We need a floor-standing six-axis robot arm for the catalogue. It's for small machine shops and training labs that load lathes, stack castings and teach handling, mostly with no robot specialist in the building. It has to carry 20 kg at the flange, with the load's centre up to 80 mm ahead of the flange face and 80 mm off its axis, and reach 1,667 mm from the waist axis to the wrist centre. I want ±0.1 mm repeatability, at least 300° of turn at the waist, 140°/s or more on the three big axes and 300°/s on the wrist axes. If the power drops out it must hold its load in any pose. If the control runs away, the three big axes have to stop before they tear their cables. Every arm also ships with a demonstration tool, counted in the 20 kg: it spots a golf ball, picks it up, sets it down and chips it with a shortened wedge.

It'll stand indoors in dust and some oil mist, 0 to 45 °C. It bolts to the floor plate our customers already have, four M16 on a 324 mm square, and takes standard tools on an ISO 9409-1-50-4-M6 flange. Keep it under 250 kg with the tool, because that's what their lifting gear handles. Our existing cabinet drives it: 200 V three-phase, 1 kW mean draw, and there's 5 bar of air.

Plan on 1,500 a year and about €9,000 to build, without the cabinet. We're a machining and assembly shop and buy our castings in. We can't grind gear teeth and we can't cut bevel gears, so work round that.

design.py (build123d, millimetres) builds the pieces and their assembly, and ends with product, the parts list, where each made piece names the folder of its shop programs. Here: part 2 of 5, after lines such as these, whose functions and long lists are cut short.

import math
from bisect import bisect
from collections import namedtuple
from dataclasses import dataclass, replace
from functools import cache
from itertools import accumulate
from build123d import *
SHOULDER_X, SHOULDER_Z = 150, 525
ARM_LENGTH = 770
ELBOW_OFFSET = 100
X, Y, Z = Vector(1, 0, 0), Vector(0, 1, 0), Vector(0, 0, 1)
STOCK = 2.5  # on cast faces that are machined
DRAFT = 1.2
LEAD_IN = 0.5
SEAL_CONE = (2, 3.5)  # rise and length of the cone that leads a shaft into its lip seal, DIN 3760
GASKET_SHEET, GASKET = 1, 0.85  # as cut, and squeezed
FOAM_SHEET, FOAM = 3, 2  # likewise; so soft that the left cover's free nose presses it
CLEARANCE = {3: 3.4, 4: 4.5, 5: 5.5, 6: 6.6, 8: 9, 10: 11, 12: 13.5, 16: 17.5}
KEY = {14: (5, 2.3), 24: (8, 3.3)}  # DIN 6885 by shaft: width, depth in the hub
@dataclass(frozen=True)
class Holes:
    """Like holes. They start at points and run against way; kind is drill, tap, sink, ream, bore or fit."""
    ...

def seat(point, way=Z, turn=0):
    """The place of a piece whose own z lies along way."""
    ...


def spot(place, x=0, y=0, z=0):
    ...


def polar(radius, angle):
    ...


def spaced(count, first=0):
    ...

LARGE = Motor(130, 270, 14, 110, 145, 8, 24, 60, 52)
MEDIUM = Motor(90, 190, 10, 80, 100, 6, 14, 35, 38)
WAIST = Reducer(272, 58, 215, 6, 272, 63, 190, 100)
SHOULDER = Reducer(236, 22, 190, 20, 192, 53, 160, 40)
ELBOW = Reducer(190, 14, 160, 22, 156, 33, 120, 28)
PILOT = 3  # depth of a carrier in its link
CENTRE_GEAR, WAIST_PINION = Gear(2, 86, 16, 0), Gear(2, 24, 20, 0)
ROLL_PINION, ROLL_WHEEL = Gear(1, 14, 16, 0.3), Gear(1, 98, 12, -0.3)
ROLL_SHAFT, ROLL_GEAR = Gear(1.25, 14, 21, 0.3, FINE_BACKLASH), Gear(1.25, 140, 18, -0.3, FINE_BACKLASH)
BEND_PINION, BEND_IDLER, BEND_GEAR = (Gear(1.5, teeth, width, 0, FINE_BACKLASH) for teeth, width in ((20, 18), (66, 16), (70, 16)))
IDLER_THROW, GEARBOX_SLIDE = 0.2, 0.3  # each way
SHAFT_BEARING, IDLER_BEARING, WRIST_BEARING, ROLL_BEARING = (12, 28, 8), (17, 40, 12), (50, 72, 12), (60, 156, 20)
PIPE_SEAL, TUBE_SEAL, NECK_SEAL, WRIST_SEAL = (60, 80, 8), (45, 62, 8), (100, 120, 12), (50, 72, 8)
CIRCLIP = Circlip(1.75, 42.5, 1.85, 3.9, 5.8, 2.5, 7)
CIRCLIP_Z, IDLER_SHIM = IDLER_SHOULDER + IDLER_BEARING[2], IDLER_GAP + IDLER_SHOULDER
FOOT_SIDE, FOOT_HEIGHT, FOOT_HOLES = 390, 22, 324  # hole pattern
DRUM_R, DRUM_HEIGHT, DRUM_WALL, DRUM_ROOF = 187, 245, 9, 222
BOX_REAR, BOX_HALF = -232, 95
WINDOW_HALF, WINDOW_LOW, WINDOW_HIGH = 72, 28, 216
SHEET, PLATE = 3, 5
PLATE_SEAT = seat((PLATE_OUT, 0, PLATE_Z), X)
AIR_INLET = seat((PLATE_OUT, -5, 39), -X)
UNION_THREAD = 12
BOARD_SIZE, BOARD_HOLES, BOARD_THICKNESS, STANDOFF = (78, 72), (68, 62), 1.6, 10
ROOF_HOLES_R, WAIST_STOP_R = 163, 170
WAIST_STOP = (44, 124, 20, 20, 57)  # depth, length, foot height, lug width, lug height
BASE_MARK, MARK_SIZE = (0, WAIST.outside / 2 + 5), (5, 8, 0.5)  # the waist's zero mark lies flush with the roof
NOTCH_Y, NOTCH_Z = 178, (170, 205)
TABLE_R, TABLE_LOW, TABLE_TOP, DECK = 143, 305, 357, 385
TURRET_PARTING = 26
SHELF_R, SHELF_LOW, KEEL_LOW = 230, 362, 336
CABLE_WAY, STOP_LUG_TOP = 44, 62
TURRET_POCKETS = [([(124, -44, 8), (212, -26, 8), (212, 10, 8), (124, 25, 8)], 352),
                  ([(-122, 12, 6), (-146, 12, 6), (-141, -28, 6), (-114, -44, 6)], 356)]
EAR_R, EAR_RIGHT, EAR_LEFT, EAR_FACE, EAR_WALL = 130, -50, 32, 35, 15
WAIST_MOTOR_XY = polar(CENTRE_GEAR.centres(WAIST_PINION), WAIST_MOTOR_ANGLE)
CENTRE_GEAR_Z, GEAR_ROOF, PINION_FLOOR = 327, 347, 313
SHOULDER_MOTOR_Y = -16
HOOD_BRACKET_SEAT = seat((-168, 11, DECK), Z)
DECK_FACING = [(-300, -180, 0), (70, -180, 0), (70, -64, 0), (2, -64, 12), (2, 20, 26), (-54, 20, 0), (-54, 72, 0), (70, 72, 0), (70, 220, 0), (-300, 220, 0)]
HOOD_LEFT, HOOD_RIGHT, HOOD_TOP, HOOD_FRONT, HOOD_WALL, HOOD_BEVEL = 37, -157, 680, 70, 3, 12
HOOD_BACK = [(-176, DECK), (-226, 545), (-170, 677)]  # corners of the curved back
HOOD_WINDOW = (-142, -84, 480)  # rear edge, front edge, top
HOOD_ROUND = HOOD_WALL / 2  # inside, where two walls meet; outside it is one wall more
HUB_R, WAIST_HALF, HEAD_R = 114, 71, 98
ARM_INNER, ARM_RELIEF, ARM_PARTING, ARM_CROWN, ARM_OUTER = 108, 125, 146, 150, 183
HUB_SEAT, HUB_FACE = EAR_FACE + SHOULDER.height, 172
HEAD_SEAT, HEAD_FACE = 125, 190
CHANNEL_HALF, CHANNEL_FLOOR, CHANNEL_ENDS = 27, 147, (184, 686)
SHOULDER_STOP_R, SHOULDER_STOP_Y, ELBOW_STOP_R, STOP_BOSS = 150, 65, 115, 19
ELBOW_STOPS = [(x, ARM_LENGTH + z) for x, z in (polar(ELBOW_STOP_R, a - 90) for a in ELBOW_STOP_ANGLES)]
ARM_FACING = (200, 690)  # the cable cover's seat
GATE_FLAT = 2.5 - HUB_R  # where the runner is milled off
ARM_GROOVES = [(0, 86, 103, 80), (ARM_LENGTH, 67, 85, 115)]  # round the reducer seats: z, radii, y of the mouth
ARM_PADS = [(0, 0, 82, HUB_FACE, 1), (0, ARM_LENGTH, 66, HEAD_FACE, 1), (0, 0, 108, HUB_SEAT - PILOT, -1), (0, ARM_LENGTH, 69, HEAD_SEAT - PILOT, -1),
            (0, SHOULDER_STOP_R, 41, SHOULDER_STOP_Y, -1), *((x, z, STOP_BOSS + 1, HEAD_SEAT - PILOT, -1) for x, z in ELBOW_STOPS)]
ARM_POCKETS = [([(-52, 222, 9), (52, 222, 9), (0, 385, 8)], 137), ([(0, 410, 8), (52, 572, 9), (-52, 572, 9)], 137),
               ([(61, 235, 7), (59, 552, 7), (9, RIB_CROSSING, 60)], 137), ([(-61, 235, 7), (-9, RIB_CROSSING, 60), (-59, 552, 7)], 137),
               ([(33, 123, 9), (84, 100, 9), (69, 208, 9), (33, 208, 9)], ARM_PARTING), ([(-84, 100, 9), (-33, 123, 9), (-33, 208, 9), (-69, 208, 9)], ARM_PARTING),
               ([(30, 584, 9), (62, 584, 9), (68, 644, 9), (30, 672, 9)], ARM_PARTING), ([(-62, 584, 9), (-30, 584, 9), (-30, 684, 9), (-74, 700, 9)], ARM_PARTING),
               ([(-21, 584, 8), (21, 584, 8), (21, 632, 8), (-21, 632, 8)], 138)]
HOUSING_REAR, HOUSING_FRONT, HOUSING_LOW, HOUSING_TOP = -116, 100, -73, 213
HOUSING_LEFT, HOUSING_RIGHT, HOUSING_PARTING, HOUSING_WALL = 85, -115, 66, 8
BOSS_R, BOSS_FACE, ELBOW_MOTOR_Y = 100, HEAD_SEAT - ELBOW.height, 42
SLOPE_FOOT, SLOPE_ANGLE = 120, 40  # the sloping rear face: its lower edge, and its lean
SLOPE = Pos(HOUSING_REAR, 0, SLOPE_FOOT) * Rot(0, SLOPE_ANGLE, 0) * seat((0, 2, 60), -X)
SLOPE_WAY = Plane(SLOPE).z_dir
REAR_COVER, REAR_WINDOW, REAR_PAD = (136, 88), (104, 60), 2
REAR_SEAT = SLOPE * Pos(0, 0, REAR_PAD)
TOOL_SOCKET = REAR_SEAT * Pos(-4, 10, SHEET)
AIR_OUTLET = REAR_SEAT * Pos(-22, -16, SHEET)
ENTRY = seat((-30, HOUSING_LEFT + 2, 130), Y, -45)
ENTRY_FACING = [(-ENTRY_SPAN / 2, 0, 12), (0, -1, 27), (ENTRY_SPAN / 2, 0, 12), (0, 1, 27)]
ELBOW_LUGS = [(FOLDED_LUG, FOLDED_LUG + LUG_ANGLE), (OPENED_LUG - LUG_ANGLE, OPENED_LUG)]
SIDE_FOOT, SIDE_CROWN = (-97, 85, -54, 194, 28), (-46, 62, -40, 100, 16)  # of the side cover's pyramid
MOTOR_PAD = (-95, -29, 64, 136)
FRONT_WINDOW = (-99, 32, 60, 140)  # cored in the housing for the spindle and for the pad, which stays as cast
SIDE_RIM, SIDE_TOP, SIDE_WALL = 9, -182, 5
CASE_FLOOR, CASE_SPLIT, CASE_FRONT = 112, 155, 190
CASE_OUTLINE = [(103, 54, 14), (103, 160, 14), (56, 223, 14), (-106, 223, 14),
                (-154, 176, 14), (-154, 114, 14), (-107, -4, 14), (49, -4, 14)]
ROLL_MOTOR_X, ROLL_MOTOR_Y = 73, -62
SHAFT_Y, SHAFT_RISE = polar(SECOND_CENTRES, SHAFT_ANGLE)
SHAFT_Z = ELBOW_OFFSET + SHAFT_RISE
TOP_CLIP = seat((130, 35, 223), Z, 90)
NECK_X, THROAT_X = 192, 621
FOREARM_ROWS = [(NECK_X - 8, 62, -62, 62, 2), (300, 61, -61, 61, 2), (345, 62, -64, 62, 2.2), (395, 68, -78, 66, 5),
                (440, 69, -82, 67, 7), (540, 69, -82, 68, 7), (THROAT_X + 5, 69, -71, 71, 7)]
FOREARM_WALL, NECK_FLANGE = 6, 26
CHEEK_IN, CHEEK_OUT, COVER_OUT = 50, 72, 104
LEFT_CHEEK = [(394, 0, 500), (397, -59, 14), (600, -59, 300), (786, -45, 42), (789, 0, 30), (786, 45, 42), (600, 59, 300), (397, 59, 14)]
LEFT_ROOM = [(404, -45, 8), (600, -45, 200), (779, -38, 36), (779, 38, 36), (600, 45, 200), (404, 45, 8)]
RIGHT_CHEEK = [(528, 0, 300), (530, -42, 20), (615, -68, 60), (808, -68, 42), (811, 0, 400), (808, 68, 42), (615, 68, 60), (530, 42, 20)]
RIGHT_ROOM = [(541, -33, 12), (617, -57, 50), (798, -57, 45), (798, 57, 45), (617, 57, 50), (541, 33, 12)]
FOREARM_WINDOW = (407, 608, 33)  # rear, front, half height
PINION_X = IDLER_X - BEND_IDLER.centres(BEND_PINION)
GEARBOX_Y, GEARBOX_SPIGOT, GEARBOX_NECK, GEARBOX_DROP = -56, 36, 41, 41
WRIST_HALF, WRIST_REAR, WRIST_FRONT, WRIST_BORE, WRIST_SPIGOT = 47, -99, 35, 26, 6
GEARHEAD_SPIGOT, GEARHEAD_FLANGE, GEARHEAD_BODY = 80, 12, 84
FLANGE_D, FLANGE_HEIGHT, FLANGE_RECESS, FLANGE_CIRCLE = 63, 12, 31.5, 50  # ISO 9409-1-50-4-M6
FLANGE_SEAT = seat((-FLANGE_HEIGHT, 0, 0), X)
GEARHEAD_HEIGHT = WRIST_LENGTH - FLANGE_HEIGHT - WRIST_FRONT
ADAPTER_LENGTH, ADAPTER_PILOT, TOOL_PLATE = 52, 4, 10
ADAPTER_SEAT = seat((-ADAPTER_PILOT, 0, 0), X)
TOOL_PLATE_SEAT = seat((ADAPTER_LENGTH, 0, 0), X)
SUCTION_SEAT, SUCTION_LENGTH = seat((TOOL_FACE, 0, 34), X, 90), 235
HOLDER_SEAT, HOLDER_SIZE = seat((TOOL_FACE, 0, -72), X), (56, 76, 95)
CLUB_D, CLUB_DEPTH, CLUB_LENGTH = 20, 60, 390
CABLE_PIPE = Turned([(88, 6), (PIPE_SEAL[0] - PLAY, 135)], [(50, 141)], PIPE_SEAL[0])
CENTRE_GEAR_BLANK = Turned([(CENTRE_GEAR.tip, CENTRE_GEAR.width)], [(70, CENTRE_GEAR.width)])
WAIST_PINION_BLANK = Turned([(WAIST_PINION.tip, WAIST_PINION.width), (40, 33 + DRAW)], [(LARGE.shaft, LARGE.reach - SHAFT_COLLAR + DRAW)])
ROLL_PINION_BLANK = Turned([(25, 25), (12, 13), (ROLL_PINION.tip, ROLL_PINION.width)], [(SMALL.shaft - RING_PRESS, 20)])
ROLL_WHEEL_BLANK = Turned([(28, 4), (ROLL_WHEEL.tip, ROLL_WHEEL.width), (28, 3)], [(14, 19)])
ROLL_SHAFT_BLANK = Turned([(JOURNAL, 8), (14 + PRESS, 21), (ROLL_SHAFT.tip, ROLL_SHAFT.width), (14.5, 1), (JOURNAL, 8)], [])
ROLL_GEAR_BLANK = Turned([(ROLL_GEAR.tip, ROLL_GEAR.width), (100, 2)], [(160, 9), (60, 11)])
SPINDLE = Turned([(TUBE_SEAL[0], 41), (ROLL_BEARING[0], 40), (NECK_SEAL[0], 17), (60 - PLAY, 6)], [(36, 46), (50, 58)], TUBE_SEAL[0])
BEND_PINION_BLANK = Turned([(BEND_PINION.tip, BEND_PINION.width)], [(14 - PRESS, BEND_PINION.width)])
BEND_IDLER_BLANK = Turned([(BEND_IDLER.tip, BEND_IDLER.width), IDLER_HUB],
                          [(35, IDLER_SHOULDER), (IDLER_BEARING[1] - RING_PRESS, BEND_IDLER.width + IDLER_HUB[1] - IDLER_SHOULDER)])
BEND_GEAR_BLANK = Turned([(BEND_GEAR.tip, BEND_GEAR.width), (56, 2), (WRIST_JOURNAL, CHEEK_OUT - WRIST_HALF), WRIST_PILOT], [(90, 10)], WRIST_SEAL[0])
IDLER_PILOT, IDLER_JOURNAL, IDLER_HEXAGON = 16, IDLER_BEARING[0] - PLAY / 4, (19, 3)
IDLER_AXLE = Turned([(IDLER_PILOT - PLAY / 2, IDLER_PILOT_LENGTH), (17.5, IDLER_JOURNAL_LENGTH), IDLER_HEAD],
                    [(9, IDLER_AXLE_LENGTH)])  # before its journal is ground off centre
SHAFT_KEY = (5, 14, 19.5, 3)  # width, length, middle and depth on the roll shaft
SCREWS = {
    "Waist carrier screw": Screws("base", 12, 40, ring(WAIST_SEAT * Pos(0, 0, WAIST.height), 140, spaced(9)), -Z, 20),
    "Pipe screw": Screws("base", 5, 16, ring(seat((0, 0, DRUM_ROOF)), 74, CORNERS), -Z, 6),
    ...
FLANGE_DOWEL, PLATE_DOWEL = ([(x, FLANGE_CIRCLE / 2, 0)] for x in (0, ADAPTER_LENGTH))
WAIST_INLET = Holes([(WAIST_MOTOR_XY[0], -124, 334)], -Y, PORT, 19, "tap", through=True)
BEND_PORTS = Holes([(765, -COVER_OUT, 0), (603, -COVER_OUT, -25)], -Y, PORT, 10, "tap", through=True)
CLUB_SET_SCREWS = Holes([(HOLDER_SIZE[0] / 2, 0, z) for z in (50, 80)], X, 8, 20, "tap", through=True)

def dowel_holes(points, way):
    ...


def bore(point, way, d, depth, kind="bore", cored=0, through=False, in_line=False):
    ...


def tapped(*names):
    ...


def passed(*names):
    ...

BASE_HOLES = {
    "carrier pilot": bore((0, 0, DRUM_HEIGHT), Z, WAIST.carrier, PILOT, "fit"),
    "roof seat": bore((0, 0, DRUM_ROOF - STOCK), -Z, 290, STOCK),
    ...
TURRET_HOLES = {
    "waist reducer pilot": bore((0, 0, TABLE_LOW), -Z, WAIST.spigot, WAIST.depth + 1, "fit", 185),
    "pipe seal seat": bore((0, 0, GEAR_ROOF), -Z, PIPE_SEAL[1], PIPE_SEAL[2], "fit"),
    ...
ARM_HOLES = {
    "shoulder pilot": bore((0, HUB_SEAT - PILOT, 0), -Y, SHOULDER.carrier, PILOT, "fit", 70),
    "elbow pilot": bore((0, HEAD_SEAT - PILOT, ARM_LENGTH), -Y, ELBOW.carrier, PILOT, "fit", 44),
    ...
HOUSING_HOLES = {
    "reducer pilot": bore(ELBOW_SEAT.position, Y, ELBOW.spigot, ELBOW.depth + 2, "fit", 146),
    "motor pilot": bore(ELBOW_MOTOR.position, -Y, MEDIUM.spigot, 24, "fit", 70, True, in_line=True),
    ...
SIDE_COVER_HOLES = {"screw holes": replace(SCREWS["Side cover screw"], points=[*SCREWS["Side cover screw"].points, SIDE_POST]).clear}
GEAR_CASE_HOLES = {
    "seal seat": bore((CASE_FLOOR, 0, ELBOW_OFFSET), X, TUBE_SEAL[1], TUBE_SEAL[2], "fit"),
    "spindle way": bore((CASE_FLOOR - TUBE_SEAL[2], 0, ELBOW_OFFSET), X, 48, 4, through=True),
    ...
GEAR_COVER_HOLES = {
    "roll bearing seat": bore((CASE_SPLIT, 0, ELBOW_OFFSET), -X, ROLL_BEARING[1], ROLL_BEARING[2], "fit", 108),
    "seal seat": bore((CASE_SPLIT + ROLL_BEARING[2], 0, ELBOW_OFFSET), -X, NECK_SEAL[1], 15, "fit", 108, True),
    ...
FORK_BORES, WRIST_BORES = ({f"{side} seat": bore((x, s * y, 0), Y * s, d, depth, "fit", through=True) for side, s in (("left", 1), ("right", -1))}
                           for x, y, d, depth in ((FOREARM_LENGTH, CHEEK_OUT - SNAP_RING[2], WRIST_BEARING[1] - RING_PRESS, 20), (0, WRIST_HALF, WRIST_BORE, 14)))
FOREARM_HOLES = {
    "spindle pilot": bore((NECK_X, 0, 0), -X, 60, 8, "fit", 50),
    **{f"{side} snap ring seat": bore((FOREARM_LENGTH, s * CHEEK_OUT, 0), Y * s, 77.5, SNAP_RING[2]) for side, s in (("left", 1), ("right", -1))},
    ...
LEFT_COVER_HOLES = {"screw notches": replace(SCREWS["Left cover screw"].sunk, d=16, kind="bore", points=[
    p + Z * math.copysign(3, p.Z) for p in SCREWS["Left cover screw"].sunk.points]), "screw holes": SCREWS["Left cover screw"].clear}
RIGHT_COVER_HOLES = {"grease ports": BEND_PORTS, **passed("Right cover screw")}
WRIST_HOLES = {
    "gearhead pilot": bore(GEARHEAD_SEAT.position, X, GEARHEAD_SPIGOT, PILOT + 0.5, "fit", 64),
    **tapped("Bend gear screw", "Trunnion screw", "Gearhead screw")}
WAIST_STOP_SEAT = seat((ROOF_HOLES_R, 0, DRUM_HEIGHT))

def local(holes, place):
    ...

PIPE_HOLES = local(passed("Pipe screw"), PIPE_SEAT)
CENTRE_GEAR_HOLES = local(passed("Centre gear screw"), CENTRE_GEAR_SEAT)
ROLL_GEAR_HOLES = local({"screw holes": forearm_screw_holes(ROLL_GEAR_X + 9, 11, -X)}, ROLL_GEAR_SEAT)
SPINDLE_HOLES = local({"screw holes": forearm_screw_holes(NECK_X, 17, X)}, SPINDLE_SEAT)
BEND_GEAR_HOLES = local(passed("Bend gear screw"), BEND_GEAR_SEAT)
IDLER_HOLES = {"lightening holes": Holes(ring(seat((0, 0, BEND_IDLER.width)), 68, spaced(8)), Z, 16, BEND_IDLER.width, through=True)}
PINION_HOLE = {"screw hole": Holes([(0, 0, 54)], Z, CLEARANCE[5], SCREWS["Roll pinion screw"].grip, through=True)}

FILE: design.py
FLANGE_HOLES = local({**passed("Flange screw"), **tapped("Tool screw"), "dowel": dowel_holes(FLANGE_DOWEL, X)}, FLANGE_SEAT)
ADAPTER_HOLES = local({"screw holes": Holes(SCREWS["Tool screw"].points, -X, CLEARANCE[6] + 0.9, ADAPTER_LENGTH, through=True),
                       "flange dowel": dowel_holes(FLANGE_DOWEL, -X), "plate dowel": dowel_holes(PLATE_DOWEL, X)}, ADAPTER_SEAT)
WAIST_STOP_HOLES = local(passed("Waist stop screw"), WAIST_STOP_SEAT)
HOLDER_HOLES = {"club socket": bore((0, 0, HOLDER_SIZE[2]), Z, CLUB_D, CLUB_DEPTH, "sink"), "set screws": CLUB_SET_SCREWS,
                "lightening holes": Holes([(0, y, 0) for y in (-24, 24)], -Z, CLUB_D, 88, "sink"),
                **local(tapped("Holder screw"), HOLDER_SEAT)}
EARTH_STUD = seat((BOX_REAR, 63, 116.5), X)
PLATE_THREADS = local({**tapped("Socket screw"),
                       "standoffs": Holes(SCREWS["Board screw"].lifted(-STANDOFF - PLATE), -X, 3, PLATE, "tap", through=True),
                       "earth stud": bore(spot(EARTH_STUD, z=-PLATE), -X, 5, PLATE, "tap", through=True),
                       "air inlet": bore(AIR_INLET.position, -X, UNION_THREAD, PLATE, "tap", through=True)}, PLATE_SEAT)
REAR_COVER_THREADS = local({"tool socket": bore(TOOL_SOCKET.position, SLOPE_WAY, 16, SHEET, "tap", through=True),
                            "air outlet": bore(AIR_OUTLET.position, SLOPE_WAY, UNION_THREAD, SHEET, "tap", through=True)}, REAR_SEAT)
FINE_PITCH = 1  # of the panel threads M12 and M16
TOOL_PLATE_THREADS = local({"suction stem": bore(SUCTION_SEAT.position, X, 10, TOOL_PLATE, "tap", through=True)}, TOOL_PLATE_SEAT)
TOOL_PLATE_FITS = local({"pilot": bore(TOOL_PLATE_SEAT.position, -X, FLANGE_RECESS, ADAPTER_PILOT + 1, "fit"),
                         "dowel": dowel_holes(PLATE_DOWEL, -X)}, TOOL_PLATE_SEAT)
HOOD_BRACKET_THREADS = local(tapped("Hood screw"), HOOD_BRACKET_SEAT)
KEY_FLOOR = 4  # of the keyseat in the roll shaft, from its axis
HOLDER_CORNER, COVER_CORNER = 8, 6
CLIP_BORE, CLIP_HEIGHT = 10, 8
UNION_INSIDE, UNION_OUTSIDE = 12, 15
CAMERA_SOCKET, SUCTION_PORT, CLUB_LIE = 20, 62, 52
STEM_D, EJECTOR_LENGTH, CUP_BORE = 12, 170, 11.6
STEM_CLIP, STEM_CLIP_EYE = SUCTION_SEAT * Pos(0, 0, EJECTOR_LENGTH) * Rot(0, 0, -90), (0, 13.5, 6)

# ---------------------------------------------------------------- zero marks
# A pair across each joint, stuck on while the robot stands in its mastering fixture: link, place, normal, way of the line
ARM_LEAN = math.tan(math.radians(2))
ZERO_MARKS = [
    ("base", (*BASE_MARK, DRUM_HEIGHT - MARK_SIZE[2]), Z, Y), ("turret", (0, WAIST.outside / 2, DRUM_HEIGHT + 8), Y, Z),
    ("turret", (SHOULDER_X + SHOULDER.body / 2, 78, SHOULDER_Z), X, Y), ("upper arm", (HUB_R - 6 - 56 * ARM_LEAN, ARM_PARTING - 56, 0), X - Y * ARM_LEAN, Y),
    ("upper arm", (0, ARM_PARTING - 16, ARM_LENGTH + HEAD_R - 16 * ARM_LEAN), Z - Y * ARM_LEAN, Y), ("elbow housing", (0, 100, ELBOW.outside / 2), Z, Y),
    ("elbow housing", (CASE_FRONT, 68, ELBOW_OFFSET), X, Y), ("forearm", (NECK_X + 5, FOREARM_ROWS[0][1], 0), Y, X),
    ("forearm", (LEFT_CHEEK[4][0], CHEEK_IN + 5, 0), X, Y), ("wrist", (WRIST_FRONT + GEARHEAD_FLANGE + 5, GEARHEAD_BODY / 2, 0), Y, X),
    ("wrist", (WRIST_FRONT + GEARHEAD_HEIGHT - 2, 0, 36), X, Z), ("flange", (-7, 0, FLANGE_D / 2), Z, X)]

# ---------------------------------------------------------------- plugs of the encoder board
PLUG_COLUMNS = {"J1": 8, "J2": 9, "J3": 10}  # each its own size, so that none fits another's place
LINK_PINS = {1: "+5V", 2: "+5V", 9: "GND", 10: "GND",
             **{first + axis: f"SD{axis}{wire}" for axis in range(1, 7) for first, wire in ((2, "P"), (10, "N"))}}


def encoder_pins(axis):
    """The board's plug for an axis, and its pins: supply, return, battery, data pair, screen."""
    ref = "J2" if axis <= 3 else "J3"
    top = 3 * ((axis - 1) % 3) + 1
    low = top + PLUG_COLUMNS[ref]
    return ref, [(top, "+5VE"), (low, "GND"), (top + 1, "VBAT"), (top + 2, f"SD{axis}P"), (low + 2, f"SD{axis}N"), (low + 1, "GND")]


# ================================================================ features
PLANES = {"x": (Plane.YZ, 1), "y": (Plane.XZ, -1), "z": (Plane.XY, 1)}


def belt(circles):
    """The face inside a belt round circles (x, y, r), anticlockwise; a negative r is a hollow bend."""
    ends = []
    for (ax, ay, ar), (bx, by, br) in zip(circles, circles[1:] + circles[:1]):
        a, b = Vector(ax, ay), Vector(bx, by)
        out = (b - a).normalized().rotate(Axis.Z, -math.degrees(math.acos((ar - br) / (b - a).length)))
        ends.append((a + out * ar, b + out * br))
    edges = []
    for (start, end), (following, _) in zip(ends, ends[1:] + ends[:1]):
        edges.append(Edge.make_line(start, end))
        if (following - end).length > 1e-6:
            edges.append(Edge.make_tangent_arc(end, end - start, following))
    return Face(Wire(edges))


def outline(corners):
    """The face inside corners (x, y, r), anticlockwise, each rounded by its r."""
    circles = []
    for before, (x, y, r), after in zip(corners[-1:] + corners, corners, corners[1:] + corners[:1]):
        corner = Vector(x, y)
        a, b = (Vector(*before[:2]) - corner).normalized(), (Vector(*after[:2]) - corner).normalized()
        centre = corner + (a + b).normalized() * (r / math.sin(math.acos(a.dot(b)) / 2))
        circles.append((centre.X, centre.Y, math.copysign(r, b.cross(a).Z)))
    return belt(circles)


def oblong(x0, x1, y0, y1, r=0):
    return outline([(x0, y0, r), (x1, y0, r), (x1, y1, r), (x0, y1, r)])


def disc(r, x=0, y=0):
    return Face(Wire.make_circle(r, Plane((x, y, 0))))


def polygon(sides, across):
    return outline([(*polar(across / 2 / math.cos(math.pi / sides), a), 0) for a in spaced(sides, 180 / sides)])


def block(face, axis, start, end, draft=0, edge=0):
    """The face drawn along an axis from start to end, narrowing by draft, with the far edge rounded."""
    plane, sense = PLANES[axis]
    with BuildPart() as prism:
        extrude(face, abs(end - start), dir=Z, taper=draft)
        if edge:
            fillet(prism.edges().group_by(Axis.Z)[-1], edge)
    solid = prism.part.solid()
    solid = solid if (end - start) * sense > 0 else solid.mirror(Plane.XY)
    return solid.moved(plane.offset(start * sense).location)


def parted(face, axis, low, parting, high, draft=DRAFT, edges=(0, 0)):
    """The face drafted both ways from a parting plane."""
    return block(face, axis, parting, low, draft, edges[0]).fuse(block(face, axis, parting, high, draft, edges[1]))


def face_off(axis, level, way):
    """Machines away all that lies beyond a level."""
    add(block(oblong(-1000, 1000, -1000, 1000), axis, level, level + 50 * way), mode=Mode.SUBTRACT)


def cut(holes):
    """Cuts named groups of holes from the piece in hand. Fits get a lead-in, blind threads room under the tap."""
    tools = []
    for group in holes.values():
        r, depth = group.d / 2, group.depth
        wall = [(r + LEAD_IN, 0), (r, -LEAD_IN)] if group.kind in ("fit", "ream") else [(r, 0)]
        wall.append((r, -depth))
        if group.kind == "tap" and not group.through:
            core = group.tap_drill / 2
            wall += [(core, -depth), (core, -depth - 2 * group.pitch)]
        point = 0.6 * r * (group.kind == "drill" and not group.through)
        section = Face(Wire.make_polygon([(x, 0, z) for x, z in [(0, 0), *wall, (0, wall[-1][1] - point)]]))
        tool = Solid.revolve(section, 360, Axis.Z)
        tools += [tool.moved(Plane(Vector(p), z_dir=group.way).location) for p in group.points]
    add(tools, mode=Mode.SUBTRACT)


def stepped(steps, sense, open_end=True, track=0):
    """(radius, z) along turned steps, with a chamfer on each outer corner and a cone on a seal's track; sense is 1 outside and -1 in a bore."""
    points, z = [], 0
    for k, (d, length) in enumerate(steps):
        def corner(neighbour, at, inward):
            free = neighbour is None or sense * (d - neighbour) > 3 * LEAD_IN
            if free and abs(d - track) < LEAD_IN:
                return [(track / 2 - SEAL_CONE[0], at), (d / 2, at + inward * SEAL_CONE[1] * (1 + (d - track) / 2 / SEAL_CONE[0]))]
            return [(d / 2 - sense * LEAD_IN, at), (d / 2, at + inward * LEAD_IN)] if free else [(d / 2, at)]
        following = steps[k + 1][0] if k + 1 < len(steps) else None if open_end else 0
        points += corner(steps[k - 1][0] if k else None, z, 1) + corner(following, z + length, -1)[::-1]
        z += length
    return points


def length_of(steps):
    return sum(length for _, length in steps)


def spin(points, mode=Mode.ADD):
    """Revolves a section of (radius, z) about z."""
    revolve(Face(Wire.make_polygon([(r, 0, z) for r, z in points])), Axis.Z, mode=mode)


def turn(shape):
    length, depth = length_of(shape.outside), length_of(shape.inside)
    inside = stepped(shape.inside, -1, depth == length) + ([] if depth == length else [(0, depth), (0, length)])
    spin(stepped(shape.outside, 1, track=shape.track) + inside[::-1])


def teeth_start(shape, gear):
    return length_of(shape.outside[:shape.outside.index((gear.tip, gear.width))])


def hob(shape, gear):
    """Cuts involute gaps of 20 degrees, with a tooth on x."""
    pressure = math.radians(20)
    pitch = gear.module * gear.teeth / 2
    base, root, top = pitch * math.cos(pressure), pitch - gear.module * (1.25 - gear.shift), gear.tip / 2 + 0.1
    thick = gear.module * (math.pi / 2 + 2 * gear.shift * math.tan(pressure)) - gear.backlash

    def flank(r, side):
        roll = math.acos(min(base / r, 1))
        half = math.pi / gear.teeth - thick / (2 * pitch) - math.tan(pressure) + pressure + math.tan(roll) - roll
        return Vector(r * math.cos(half), side * r * math.sin(half))

    low, step = max(base, root), 360 / gear.teeth
    gap = [Edge.make_line(flank(root, -1), flank(root, 1)), Edge.make_line(flank(top, 1), flank(top, -1).rotate(Axis.Z, step))]
    arcs = 3 if gear.teeth < 30 else 1  # a pinion's flank curves too unevenly for one
    radii = [low + (top - low) * (k / arcs) ** 2 for k in range(arcs + 1)]
    for side in (-1, 1):
        gap += [Edge.make_three_point_arc(*(flank(r, side) for r in (a, (a + b) / 2, b))) for a, b in zip(radii, radii[1:])]
        if low > root:
            gap.append(Edge.make_line(flank(root, side), flank(low, side)))
    teeth = Wire.combine([edge.rotate(Axis.Z, a) for a in spaced(gear.teeth, step / 2) for edge in gap], tol=1e-6)[0]
    gaps = Face(Wire.make_circle(top + 2), [teeth])
    extrude(Pos(0, 0, teeth_start(shape, gear)) * gaps, gear.width, dir=Z, mode=Mode.SUBTRACT)


def keyway_length(shape):
    """In a blind bore, a keyway leaves room for the chips."""
    depth = length_of(shape.inside)
    return depth - 3 * (depth < length_of(shape.outside))


def keyway(shaft, start, end):
    width, depth = KEY[shaft]
    add(block(oblong(0, shaft / 2 + depth, -width / 2, width / 2), "z", start, end), mode=Mode.SUBTRACT)


def key(shaft, start, end):
    width, depth = KEY[shaft]
    add(block(oblong(0, shaft / 2 + depth - 0.3, -width / 2, width / 2), "z", start, end))


def flowing_section(x, half, low, high, fullness):
    """A section across x between round (fullness 2) and square, with draft from z = 0."""
    edges = []
    for height in (high, low):
        lean = math.tan(math.radians(2)) * abs(height) * min(fullness - 2, 1)
        fine = []
        for k in range(401):
            c, s = math.cos(k * math.pi / 400), math.sin(k * math.pi / 400) if k < 400 else 0
            rise = s ** (2 / fullness)
            fine.append(Vector(x, (half - lean * rise) * math.copysign(abs(c) ** (2 / fullness), c), height * rise))
        run = [0, *accumulate((b - a).length for a, b in zip(fine, fine[1:]))]
        points = [fine[0]]
        for along in (run[-1] * k / 16 for k in range(1, 16)):
            i = bisect(run, along) - 1
            points.append(fine[i] + (fine[i + 1] - fine[i]) * ((along - run[i]) / (run[i + 1] - run[i])))
        ways = [Vector(0, -lean, way * height).normalized() * (run[-1] / 16) for way in (1, -1)]
        edges.append(Edge.make_spline(points + [fine[-1]], ways, parameters=list(range(17)), scale=False))
    return Wire(edges)


def flowing_body(rows, count=20):
    """A smooth solid along x through rows, lofted at even steps so that it doesn't bulge."""
    sections = []
    for k in range(count):
        x = rows[0][0] + (rows[-1][0] - rows[0][0]) * k / (count - 1)
        i = min(bisect([row[0] for row in rows], x), len(rows) - 1)
        t = (x - rows[i - 1][0]) / (rows[i][0] - rows[i - 1][0])
        sections.append(flowing_section(x, *(a + (b - a) * t * t * (3 - 2 * t) for a, b in zip(rows[i - 1][1:], rows[i][1:]))))
    return Solid.make_loft(sections)


def lens(parting, low, high, reach, swap=False):
    """A section from low to high at the parting that narrows by the draft to both sides."""
    fall = reach * math.tan(math.radians(1))
    corners = [(parting - reach, low + fall), (parting, low), (parting + reach, low + fall),
               (parting + reach, high - fall), (parting, high), (parting - reach, high - fall)]
    return outline([(b, a, 0) for a, b in corners[::-1]] if swap else [(a, b, 0) for a, b in corners])


# ================================================================ castings: each as it leaves its mould, its core, and as machined
@cache
def base_casting():
    with BuildPart() as casting:
        half = FOOT_SIDE / 2
        add(block(oblong(-half, half, -half, half, 32), "z", -STOCK, FOOT_HEIGHT + 2, 3, 3))
        add(block(disc(DRUM_R), "z", -STOCK, DRUM_HEIGHT + STOCK, 1, 6))
        add(block(oblong(BOX_REAR - 6, -120, -BOX_HALF, BOX_HALF, 8), "z", -STOCK, DRUM_HEIGHT + STOCK, 1))
    return casting.part


def base_room():
    with BuildPart() as room:
        add(block(disc(DRUM_R - DRUM_WALL), "z", -STOCK, DRUM_ROOF - STOCK, 1, 14))
        add(block(oblong(-70, 70, NOTCH_Z[0] - 12, DRUM_ROOF + 5, 4), "y", NOTCH_Y - DRUM_WALL, DRUM_R), mode=Mode.SUBTRACT)
        add(block(oblong(-WINDOW_HALF, WINDOW_HALF, WINDOW_LOW, WINDOW_HIGH, 6), "x", BOX_REAR - 10, -100))
    return room.part


def make_base():
    with BuildPart() as base:
        add(base_casting())
        add(base_room(), mode=Mode.SUBTRACT)
        face_off("z", 0, -1)
        face_off("z", DRUM_HEIGHT, 1)
        face_off("x", BOX_REAR, -1)
        add(block(oblong(-70, 70, *NOTCH_Z), "y", NOTCH_Y, DRUM_R), mode=Mode.SUBTRACT)
        cut(BASE_HOLES)
    return base.part


def waist_stop_casting():
    depth, length, foot, lug, height = WAIST_STOP
    with BuildPart() as casting:
        add(block(oblong(-depth / 2, depth / 2, -length / 2, length / 2, 6), "z", -STOCK, height + 1, 1.5))
        side = [(length, -2 * STOCK, 0), (length, foot + 1.5, 0), (lug / 2, foot + 1.5, 6), (lug / 2 - 1, height, 2)]
        add(block(outline(side + [(-y, z, r) for y, z, r in side[::-1]]), "x", -depth, depth), mode=Mode.INTERSECT)
    return casting.part


def make_waist_stop():
    with BuildPart() as stop:
        add(waist_stop_casting())
        face_off("z", 0, -1)
        cut(WAIST_STOP_HOLES)
    return stop.part


def ear_outline(inset, floor):
    return belt([(SHOULDER_X, SHOULDER_Z, EAR_R - inset), (66 + inset, floor + 20, 20), (228 - inset, floor + 20, 20)])


@cache
def turret_casting():
    def level(plan, low, high):
        return block(plan, "z", low - 1, high + 1) & block(lens(TURRET_PARTING, low, high, 200), "x", -300, 300)

    under = TABLE_LOW - 5.5
    with BuildPart() as casting:
        # The round table runs out under the ear; a bulge holds the pinion and a keel the waist stop.
        add(level(belt([(0, 0, TABLE_R), (205, -30, 14), (207, TURRET_PARTING - 8, 13)]), under, TABLE_TOP))
        add(level(belt([(*WAIST_MOTOR_XY, 44), (0, 0, 100), (-WAIST_STOP_R - 1, TURRET_PARTING, 26), (-WAIST_STOP_R, 0, 25)]), under, SHELF_LOW + 6))
        add([block(disc(15, x, z), "y", y + 20, y - STOCK, 4) for x, y, z in WAIST_INLET.points])
        # The deck carries the waist motor and the hood, and reaches back as a stepped shelf.
        add(level(outline([(46, TURRET_PARTING, 0), (43, 137, 12), (-30, 144, 60), (*polar(SHELF_R + 6, 128), 30), (*polar(SHELF_R + 10, 152), 220),
                           (-SHELF_R - 2, TURRET_PARTING, 0), (-SHELF_R + 2, -48, 25), (-152, -78, 20), (-149, -149, 22), (-10, -149, 60), (42, -135, 12)]),
                  SHELF_LOW, DECK + 5.5))
        add(level(outline([(0, TURRET_PARTING, 0), (-40, 130, 0), (*polar(SHELF_R - 4, 130), 26), (*polar(SHELF_R, 152), 200),
                           (-SHELF_R + 7, TURRET_PARTING, 0), (-SHELF_R + 11, -42, 20), (-100, -85, 0)]), KEEL_LOW, SHELF_LOW + 8))
        add(block(disc(TABLE_R - 8) & oblong(-200, 40, -200, 200), "z", TABLE_TOP - 6, SHELF_LOW + 6))
        add(parted(ear_outline(0, TABLE_LOW + 4), "y", EAR_RIGHT, TURRET_PARTING, EAR_LEFT, 1.5, (7, 3)))
        add(block(disc(EAR_R - 6, SHOULDER_X, SHOULDER_Z), "y", TURRET_PARTING, EAR_FACE + STOCK, 3))
        # The rear rib and the front lug stop the shoulder.
        add(parted(outline([(-40, 372, 4), (42, 372, 4), (38, 440, 40), (20, 496, 4), (-13, 496, 4)]), "y", 23, TURRET_PARTING, STOP_LUG_TOP, edges=(0, 2)))
        add(block(outline([(128, 335, 4), (186, 335, 4), (170, 387, 4), (128, 387, 4)]), "y", TURRET_PARTING, STOP_LUG_TOP, DRAFT, 2))
        add(block(ear_outline(EAR_WALL, 374), "y", EAR_RIGHT - 1, SHOULDER_MOTOR_Y - STOCK, 4, 8), mode=Mode.SUBTRACT)
        add(block(disc(SHOULDER.spigot / 2 - 3, SHOULDER_X, SHOULDER_Z), "y", EAR_FACE + STOCK, TURRET_PARTING, 3), mode=Mode.SUBTRACT)
        add(block(disc(LARGE.spigot / 2 - 3, SHOULDER_X, SHOULDER_Z), "y", SHOULDER_MOTOR_Y - 5, TURRET_PARTING, 2), mode=Mode.SUBTRACT)
    return casting.part


def turret_room():
    with BuildPart() as room:
        add(block(disc(95), "z", TABLE_LOW - 10, GEAR_ROOF, 1, 3))
        add([block(outline(corners), "z", TABLE_LOW - 10, roof, 1, 3) for corners, roof in TURRET_POCKETS])
    return room.part


def make_turret():
    with BuildPart() as turret:
        add(turret_casting())
        add(turret_room(), mode=Mode.SUBTRACT)
        face_off("z", TABLE_LOW, -1)
        add(block(outline(DECK_FACING), "z", DECK, DECK + 6), mode=Mode.SUBTRACT)
        add(block(disc(EAR_R, SHOULDER_X, SHOULDER_Z), "y", EAR_FACE, EAR_FACE + 5), mode=Mode.SUBTRACT)
        cut(TURRET_HOLES)
    return turret.part


def arm_outline(hub=0, waist=0, head=0):
    """The waisted outline of the upper arm, drawn in by so much at the hub, the waist and the head."""
    blend = 500
    side = [(WAIST_HALF + 2 + blend, 305, -blend - waist), (WAIST_HALF + blend, 520, -blend - waist)]
    return belt([(0, 0, HUB_R - hub), *side, (0, ARM_LENGTH, HEAD_R - head), *((-x, z, r) for x, z, r in side[::-1])])


@cache
def arm_casting():
    def crown(angle):
        fall, rise = 1 - math.cos(math.radians(angle)), math.sin(math.radians(angle)) / math.sin(math.radians(80))
        y = ARM_CROWN + (ARM_OUTER + STOCK - ARM_CROWN) * rise
        lean = (y - ARM_PARTING) * math.tan(math.radians(2))
        return arm_outline(*(lean + fall * round_off for round_off in (34, 14, 32))).outer_wire().moved(Plane.XZ.offset(-y).location)

    def across(corners, half=150):
        return block(outline(corners), "x", -half, half)

    with BuildPart() as casting:
        add(parted(arm_outline(), "y", ARM_INNER, ARM_PARTING, ARM_CROWN, 2, (4, 0)))
        add(Solid.make_loft([crown(angle) for angle in (0, 20, 40, 60, 80)]))
        # The outer face falls to the shoulder hub; the inner face clears the elbow housing.
        add(across([(168, -150, 0), (200, -150, 0), (200, 330, 0), (168, 95, 200)]), mode=Mode.SUBTRACT)
        add(across([(100, 500, 0), (ARM_RELIEF, 620, 150), (ARM_RELIEF, 900, 0), (100, 900, 0)]), mode=Mode.SUBTRACT)
        for corners, floor in ARM_POCKETS:
            add(block(outline(corners), "y", ARM_INNER - 1, floor, 3, 3), mode=Mode.SUBTRACT)
        add(block(disc(80), "y", 160, HUB_FACE + STOCK, 8))
        add(block(disc(68, 0, ARM_LENGTH), "y", 175, HEAD_FACE + STOCK, 20))
        add(block(disc(HUB_R - 6), "y", ARM_PARTING, HUB_SEAT - PILOT - STOCK, 2))
        add(block(disc(68, 0, ARM_LENGTH), "y", ARM_PARTING, HEAD_SEAT - PILOT - STOCK, 5))
        add(block(oblong(-34, 34, SHOULDER_STOP_R - 34, SHOULDER_STOP_R + 34, 14), "y", ARM_PARTING, SHOULDER_STOP_Y - STOCK, 3))
        for x, z in ELBOW_STOPS:
            add(parted(disc(STOP_BOSS, x, z), "y", HEAD_SEAT - PILOT - STOCK, ARM_PARTING, 164, 3, (0, 5)))
        # Grease rooms behind the reducers, a dish in the hub, and the cable channel.
        add(block(belt([(-46, 0, 22), (0, -6, 42), (46, 0, 22), (0, 6, 42)]), "y", 80, ARM_PARTING, 3, 6), mode=Mode.SUBTRACT)
        add(block(disc(29, 0, ARM_LENGTH), "y", 115, ARM_PARTING, 3, 4), mode=Mode.SUBTRACT)
        for z, inner, outer, y in ARM_GROOVES:
            groove = block(disc(outer, 0, z), "y", y, ARM_PARTING, 2).cut(block(disc(inner, 0, z), "y", ARM_PARTING, y, 2))
            add(groove, mode=Mode.SUBTRACT)
        add(block(disc(42), "y", HUB_FACE + STOCK, 166, 45), mode=Mode.SUBTRACT)
        low, high = CHANNEL_ENDS
        trough = block(oblong(-CHANNEL_HALF, CHANNEL_HALF, low - 30, high + 10, 12), "y", ARM_OUTER + 5, CHANNEL_FLOOR - 1, 4)
        add(trough & across([(190, low - 30, 0), (190, high + 8, 0), (CHANNEL_FLOOR, high - 90, 90), (CHANNEL_FLOOR, low + 85, 90)]), mode=Mode.SUBTRACT)
        add(parted(outline([(-97, 676, 5), (-66, 662, 5), (-66, 707, 5), (-97, 696, 5)]), "y", 130, ARM_PARTING, ARM_CROWN, 3))  # lug for the mastering fixture
    return casting.part


def make_upper_arm():
    with BuildPart() as arm:
        add(arm_casting())
        add(block(oblong(-100, 100, *ARM_FACING), "y", ARM_OUTER, ARM_OUTER + 5), mode=Mode.SUBTRACT)
        for x, z, r, y, way in ARM_PADS:
            add(block(disc(r, x, z), "y", y, y + way * 5), mode=Mode.SUBTRACT)
        face_off("z", GATE_FLAT, -1)
        cut(ARM_HOLES)
    return arm.part


def housing_outline(inset, front):
    run = (HOUSING_TOP - SLOPE_FOOT) * math.tan(math.radians(SLOPE_ANGLE))
    rear, low, top = HOUSING_REAR + inset, HOUSING_LOW + inset, HOUSING_TOP - inset
    return outline([(rear, low, 25 - inset), (front, low, 14), (front, top, 14),
                    (HOUSING_REAR + run + 0.5 * inset, top, 20), (rear, SLOPE_FOOT - 0.4 * inset, 20)])


def housing_corner(low, high):
    """The full rear top corner, which stands only as a rim for the side cover."""
    whole = block(oblong(HOUSING_REAR, 20, 60, HOUSING_TOP, 25), "y", HOUSING_PARTING, HOUSING_RIGHT - STOCK, 1)
    return whole & block(oblong(-200, 200, 0, 300), "y", low, high)


@cache
def housing_casting():
    with BuildPart() as casting:
        add(parted(housing_outline(0, HOUSING_FRONT + 5.5), "y", HOUSING_RIGHT - STOCK, HOUSING_PARTING, HOUSING_LEFT, 1, (0, 10)))
        add(housing_corner(HOUSING_RIGHT - 5, HOUSING_RIGHT + 22))
        add(parted(disc(BOSS_R), "y", ELBOW_MOTOR_Y + 2, HOUSING_PARTING, BOSS_FACE + STOCK, 2, (6, 0)))
        width, height = REAR_COVER
        add(block(oblong(-width / 2, width / 2, -height / 2, height / 2, 8), "z", -6, REAR_PAD + STOCK).moved(SLOPE))
        add(block(belt([(x, y, r - 1) for x, y, r in ENTRY_FACING]), "z", -6, STOCK, 5).moved(ENTRY))
        for first, last in ELBOW_LUGS:
            lug = [(*polar(r, a), 3) for r, a in ((104, first), (126, first), (126, last), (104, last))]
            add(block(outline(lug), "y", HOUSING_PARTING, 119, 1, 1.5))
        add(block(disc(ELBOW.spigot / 2 - 3), "y", BOSS_FACE + STOCK, HOUSING_PARTING, 3), mode=Mode.SUBTRACT)
    return casting.part

def housing_room():
    with BuildPart() as room:
        add(block(housing_outline(HOUSING_WALL + 1, HOUSING_FRONT - 14), "y", HOUSING_RIGHT + 20, HOUSING_LEFT - HOUSING_WALL, 0, 5))
        add(block(disc(BOSS_R - 4), "y", HOUSING_LEFT, ELBOW_MOTOR_Y + 2), mode=Mode.SUBTRACT)
        for angles in ELBOW_LUGS:  # the wall is doubled under the stop lugs
            add(block(belt([(*polar(108, a), 20) for a in angles]), "y", HOUSING_LEFT, HOUSING_LEFT - 2 * HOUSING_WALL), mode=Mode.SUBTRACT)
        add(block(oblong(-46, 46, -46, 46, 18), "y", HOUSING_LEFT, ELBOW_MOTOR_Y - STOCK), mode=Mode.SUBTRACT)
        add(block(disc(MEDIUM.spigot / 2 - 3), "y", 0, HOUSING_PARTING))
        add(block(housing_outline(20, HOUSING_FRONT - 16), "y", HOUSING_RIGHT - STOCK, HOUSING_RIGHT + 21))
        add(block(oblong(*FRONT_WINDOW, 8), "x", 60, HOUSING_FRONT + 8))
        width, height = REAR_WINDOW
        add(block(oblong(-width / 2, width / 2, -height / 2, height / 2, 12), "z", -20, REAR_PAD + STOCK).moved(SLOPE))
    return room.part


def make_elbow_housing():
    with BuildPart() as housing:
        add(housing_casting())
        add(housing_room(), mode=Mode.SUBTRACT)
        face_off("y", HOUSING_RIGHT, -1)
        face_off("x", HOUSING_FRONT, 1)
        add(block(disc(BOSS_R + 2), "y", BOSS_FACE, BOSS_FACE + 5), mode=Mode.SUBTRACT)
        add(block(oblong(-48, 48, -48, 48), "y", ELBOW_MOTOR_Y, ELBOW_MOTOR_Y - 5), mode=Mode.SUBTRACT)
        add(block(belt(ENTRY_FACING), "z", 0, 5).moved(ENTRY), mode=Mode.SUBTRACT)
        add(block(oblong(-70, 70, -46, 46), "z", 0, 5).moved(REAR_SEAT), mode=Mode.SUBTRACT)
        cut(HOUSING_HOLES)
    return housing.part


@cache
def side_cover_casting():
    def pyramid(inset, start, end):
        with BuildPart() as solid:
            loft([oblong(x0 + inset, x1 - inset, z0 + inset, z1 - inset, r - inset).moved(Plane.XZ.offset(-y).location)
                  for (x0, x1, z0, z1, r), y in ((SIDE_FOOT, start), (SIDE_CROWN, end))], ruled=True)
            fillet(solid.edges().group_by(Axis.Y)[0], 10 - inset)
        return solid.part

    joint, rim = HOUSING_RIGHT + STOCK, HOUSING_RIGHT - SIDE_RIM
    x0, x1, z0, z1, r = SIDE_FOOT
    with BuildPart() as casting:
        add(block(oblong(x0 - 11, x1 + 11, z0 - 11, z1 + 11, r), "y", joint, rim, 3))
        for x, _, z in SIDE_COVER_HOLES["screw holes"].points:
            add(block(disc(8.5, x, z), "y", joint, rim, 3))
        add(pyramid(0, rim, SIDE_TOP))
        add(pyramid(SIDE_WALL + 1, rim, SIDE_TOP + SIDE_WALL), mode=Mode.SUBTRACT)
        add(block(oblong(x0 + 4, x1 - 4, z0 + 4, z1 - 4, r - 4), "y", joint, rim, 5), mode=Mode.SUBTRACT)
    return casting.part


def make_elbow_side_cover():
    with BuildPart() as cover:
        add(side_cover_casting())
        face_off("y", HOUSING_RIGHT, 1)
        cut(SIDE_COVER_HOLES)
    return cover.part


@cache
def gear_case_casting():
    with BuildPart() as casting:
        add(block(outline(CASE_OUTLINE), "x", CASE_SPLIT + STOCK, HOUSING_FRONT - STOCK, 1, 7))
        add(block(oblong(*MOTOR_PAD, 8), "x", HOUSING_FRONT, ROLL_MOTOR_X - STOCK, 1))
        add(block(oblong(8, 48, 205, 226.5, 3), "x", CASE_SPLIT + STOCK, CASE_FLOOR, 1))  # pad of the cable clip
        add(block(disc(93, 0, ELBOW_OFFSET), "x", CASE_SPLIT + STOCK, CASE_FLOOR, 2, 3), mode=Mode.SUBTRACT)
        add(block(disc(55, SHAFT_Y, SHAFT_Z), "x", CASE_SPLIT + STOCK, CASE_FLOOR, 2, 3), mode=Mode.SUBTRACT)
        add(block(belt([(-88, 38, 16), (-60, 70, 20), (-100, 100, 20)]), "x", CASE_SPLIT + STOCK, CASE_FLOOR, 2, 3), mode=Mode.SUBTRACT)
    return casting.part


def make_gear_case():
    y0, y1, z0, z1 = MOTOR_PAD
    with BuildPart() as case:
        add(gear_case_casting())
        face_off("x", CASE_SPLIT, 1)
        face_off("x", ROLL_MOTOR_X, -1)
        face_off("z", TOP_CLIP.position.Z, 1)
        add(block(oblong(-200, 200, -50, 250) - oblong(y0 - 1, y1 + 1, z0 - 1, z1 + 1, 9), "x", HOUSING_FRONT, HOUSING_FRONT - 5), mode=Mode.SUBTRACT)
        cut(GEAR_CASE_HOLES)
    return case.part


@cache
def gear_cover_casting():
    with BuildPart() as casting:
        add(block(outline(CASE_OUTLINE), "x", CASE_SPLIT - STOCK, CASE_FRONT, 2, 3))
        add(block(disc(ROLL_BEARING[1] / 2 - 3, 0, ELBOW_OFFSET), "x", CASE_SPLIT - STOCK, CASE_SPLIT + ROLL_BEARING[2] - STOCK, 2), mode=Mode.SUBTRACT)
        add(block(disc(NECK_SEAL[1] / 2 - 2, 0, ELBOW_OFFSET), "x", CASE_SPLIT, CASE_FRONT, 2), mode=Mode.SUBTRACT)
    return casting.part


def make_gear_cover():
    with BuildPart() as cover:
        add(gear_cover_casting())
        face_off("x", CASE_SPLIT, -1)
        cut(GEAR_COVER_HOLES)
    return cover.part


@cache
def forearm_casting():
    with BuildPart() as casting:
        add(flowing_body(FOREARM_ROWS))
        add(block(lens(0, NECK_X - 3.5, THROAT_X, 100, swap=True), "y", -100, 100), mode=Mode.INTERSECT)
        for corners, low, high in ((LEFT_CHEEK, CHEEK_IN, CHEEK_OUT + 3.5), (RIGHT_CHEEK, -CHEEK_OUT - 3.5, -CHEEK_IN)):
            add(block(outline(corners), "y", low - 1, high + 1) & block(lens(0, low, high, 80, swap=True), "x", 350, 850))
    return casting.part


def forearm_room():
    rear, front, half = FOREARM_WINDOW
    wall = FOREARM_WALL
    with BuildPart() as room:
        add(flowing_body([(x, side - wall, low + wall, high - wall, fullness) for x, side, low, high, fullness in FOREARM_ROWS]))
        # The side walls stay thicker, for the covers' screws.
        add(block(oblong(NECK_X + NECK_FLANGE, THROAT_X - wall - 2, -59.5, 58, 8), "z", -90, 90), mode=Mode.INTERSECT)
        add(block(disc(26), "x", NECK_X - 4, NECK_X + 2 * NECK_FLANGE))
        add(block(disc(36, PINION_X, 0), "y", -65, GEARBOX_Y + STOCK), mode=Mode.SUBTRACT)
        add(block(oblong(rear, front, -half, half, 8), "y", 0, CHEEK_OUT + 4))
    return room.part


def make_forearm():
    with BuildPart() as forearm:
        add(forearm_casting())
        add(forearm_room(), mode=Mode.SUBTRACT)
        face_off("x", NECK_X, -1)
        face_off("y", CHEEK_OUT, 1)
        face_off("y", -CHEEK_OUT, -1)
        cut(FOREARM_HOLES)
        cut(FORK_BORES)
    return forearm.part


def cover_rim(side):
    return side * (CHEEK_OUT + (FOAM if side > 0 else GASKET))


@cache
def forearm_cover_casting(side):
    cheek, room = (LEFT_CHEEK, LEFT_ROOM) if side > 0 else (RIGHT_CHEEK, RIGHT_ROOM)
    joint = cover_rim(side) - side * STOCK
    with BuildPart() as casting:
        add(block(outline(cheek), "y", joint, side * COVER_OUT, 6 if side > 0 else 2, 8 if side > 0 else 5))
        add(block(outline(room), "y", joint, side * (COVER_OUT - 5), 3, 4), mode=Mode.SUBTRACT)
        if side < 0:
            add([block(disc(9, x, z), "y", y + 4, y + BEND_PORTS.depth, 8) for x, y, z in BEND_PORTS.points])  # bosses of the grease ports
    return casting.part


def make_forearm_cover(side):
    with BuildPart() as cover:
        add(forearm_cover_casting(side))
        face_off("y", cover_rim(side), -side)
        cut(LEFT_COVER_HOLES if side > 0 else RIGHT_COVER_HOLES)
    return cover.part


def make_left_cover():
    return make_forearm_cover(1)


def make_right_cover():
    return make_forearm_cover(-1)


@cache
def wrist_casting():
    with BuildPart() as casting:
        loft([oblong(-half, half, -high, high, r).moved(Plane.YZ.offset(x).location)
              for x, half, high, r in ((WRIST_FRONT + STOCK, WRIST_HALF + 4.5, 50, 12), (WRIST_REAR, WRIST_HALF + 2, 40, 25))], ruled=True)
        fillet(casting.edges().group_by(Axis.X)[0], 21)
    return casting.part


def wrist_room():
    with BuildPart() as room:
        add(block(oblong(-34, 34, -34, 34, 8), "x", WRIST_FRONT + STOCK, WRIST_REAR + 32, 0.5, 4))
        add(block(oblong(-32, 32, -32, 32, 20), "x", WRIST_REAR + 40, WRIST_REAR + 8, 0.5, 10))  # round the encoder
        add(block(oblong(20, 39, -6, 6, 3), "x", WRIST_FRONT + STOCK, 0, 0.5))  # takes the lead as the motor slides in
    return room.part


def make_wrist_body():
    with BuildPart() as body:
        add(wrist_casting())
        add(wrist_room(), mode=Mode.SUBTRACT)
        face_off("x", WRIST_FRONT, 1)
        face_off("y", WRIST_HALF, 1)
        face_off("y", -WRIST_HALF, -1)
        cut(WRIST_HOLES | WRIST_BORES)
    return body.part


# ================================================================ hood
def hood_shape(inset):
    """The hood's outside, or with an inset its inside; both open toward the front, so that it draws to the rear."""
    def along_side_wall(edge):
        return edge.bounding_box().size.Y < HOOD_BEVEL / 2 and edge.center().Z > DECK + 1 and edge.center().X < HOOD_FRONT - 1

    (x0, z0), (x1, z1), (x2, z2) = HOOD_BACK
    side = outline([(x0 + inset, z0, 0), (HOOD_FRONT, z0, 0), (HOOD_FRONT, HOOD_TOP - inset, 0), (x2 + inset, z2 - inset, 30 - inset), (x1 + inset, z1, 300)])
    plan = outline([(-240, HOOD_RIGHT + 5 + inset, 0), (HOOD_FRONT + 1, HOOD_RIGHT + inset, 0), (HOOD_FRONT + 1, HOOD_LEFT + 2 - inset, 0), (-240, HOOD_LEFT - 3 - inset, 0)])
    with BuildPart() as shape:
        add(block(side, "y", -200, 100))
        add(block(plan, "z", 300, 700), mode=Mode.INTERSECT)
        chamfer(shape.edges().filter_by(along_side_wall), HOOD_BEVEL - 0.6 * inset)
        fillet(shape.edges().filter_by(along_side_wall), HOOD_ROUND + HOOD_WALL - inset)
    return shape.part


def hood_wells(inset):
    """The two screw wells in the hood's back."""
    return [block(disc(10 - inset, p.Y, p.Z), "x", -230, p.X - inset, 1, HOOD_ROUND + HOOD_WALL - inset) for p in SCREWS["Hood screw"].points]


def hood_room():
    """The hood's inside, less the screw wells, whose roots are rounded."""
    inside, wells = hood_shape(HOOD_WALL), hood_wells(0)
    with BuildPart() as room:
        add(inside)
        add(wells, mode=Mode.SUBTRACT)
        fillet(room.edges(Select.NEW), HOOD_ROUND)
    return room.part


def hood_openings():
    """The left wall clears the rib, the ear and the cable; the right wall the shoulder motor's cables."""
    rear, front, top = HOOD_WINDOW
    left = outline([(-57, DECK - 1, 0), (80, DECK - 1, 0), (80, 650, 0), (14, 590, 60), (8, 520, 10), (-14, 510, 6)])
    right = outline([(-20, DECK - 1, 0), (80, DECK - 1, 0), (80, 615, 0), (-20, 605, 20)])
    window = outline([(rear - 2, DECK - 1, 0), (front + 2, DECK - 1, 0), (front, top, 5), (rear, top, 5)])
    return [*(block(face, "y", HOOD_LEFT - 8, HOOD_LEFT + 50) for face in (left, window)), block(right, "y", HOOD_RIGHT - 50, HOOD_RIGHT + 10)]


def make_hood():
    with BuildPart() as hood:
        add(hood_shape(0))
        add(hood_room(), mode=Mode.SUBTRACT)
        add(hood_wells(HOOD_WALL) + hood_openings(), mode=Mode.SUBTRACT)
        cut(passed("Hood screw"))
    return hood.part


# ================================================================ gears and turned pieces
def make_turned(shape, holes=None):
    with BuildPart() as piece:
        turn(shape)
        if holes:
            cut(holes)
    return piece.part


def make_gear(shape, gear, holes=None, keyed=False):
    with BuildPart() as piece:
        turn(shape)
        if holes:
            cut(holes)
        if keyed:
            keyway(round(shape.inside[0][0]), 0, keyway_length(shape))
        hob(shape, gear)
    return piece.part


def make_centre_gear():
    return make_gear(CENTRE_GEAR_BLANK, CENTRE_GEAR, CENTRE_GEAR_HOLES)


def make_waist_pinion():
    return make_gear(WAIST_PINION_BLANK, WAIST_PINION, keyed=True)


def make_roll_pinion():
    return make_gear(ROLL_PINION_BLANK, ROLL_PINION, PINION_HOLE, keyed=True)


def make_roll_wheel():
    return make_gear(ROLL_WHEEL_BLANK, ROLL_WHEEL, keyed=True)


def make_roll_shaft():
    width, length, middle, depth = SHAFT_KEY
    with BuildPart() as shaft:
        add(make_gear(ROLL_SHAFT_BLANK, ROLL_SHAFT))
        with BuildSketch(Plane.YZ.offset(KEY_FLOOR)):
            with Locations((0, middle)):
                SlotOverall(length, width, rotation=90)
        extrude(amount=depth + 1, mode=Mode.SUBTRACT)
    return shaft.part


def make_roll_gear():
    return make_gear(ROLL_GEAR_BLANK, ROLL_GEAR, ROLL_GEAR_HOLES)


def make_bend_pinion():
    return make_gear(BEND_PINION_BLANK, BEND_PINION, keyed=True)


def make_bend_idler():
    with BuildPart() as idler:
        add(make_gear(BEND_IDLER_BLANK, BEND_IDLER, IDLER_HOLES))
        hollow(CIRCLIP.groove, CIRCLIP_Z, CIRCLIP_Z + CIRCLIP.slot)
    return idler.part


def make_bend_gear():
    return make_gear(BEND_GEAR_BLANK, BEND_GEAR, BEND_GEAR_HOLES)


def make_cable_pipe():
    return make_turned(CABLE_PIPE, PIPE_HOLES)


def make_roll_spindle():
    return make_turned(SPINDLE, SPINDLE_HOLES)


def make_idler_axle():
    (across, height), ends = IDLER_HEXAGON, [length_of(IDLER_AXLE.outside[:k]) for k in (1, 2, 3)]
    with BuildPart() as axle:
        turn(IDLER_AXLE)
        add(block(disc(across) - disc(IDLER_JOURNAL / 2, 0, IDLER_THROW), "z", *ends[:2]), mode=Mode.SUBTRACT)
        add(block(disc(across) - polygon(6, across), "z", ends[2] - height, ends[2]), mode=Mode.SUBTRACT)
    return axle.part
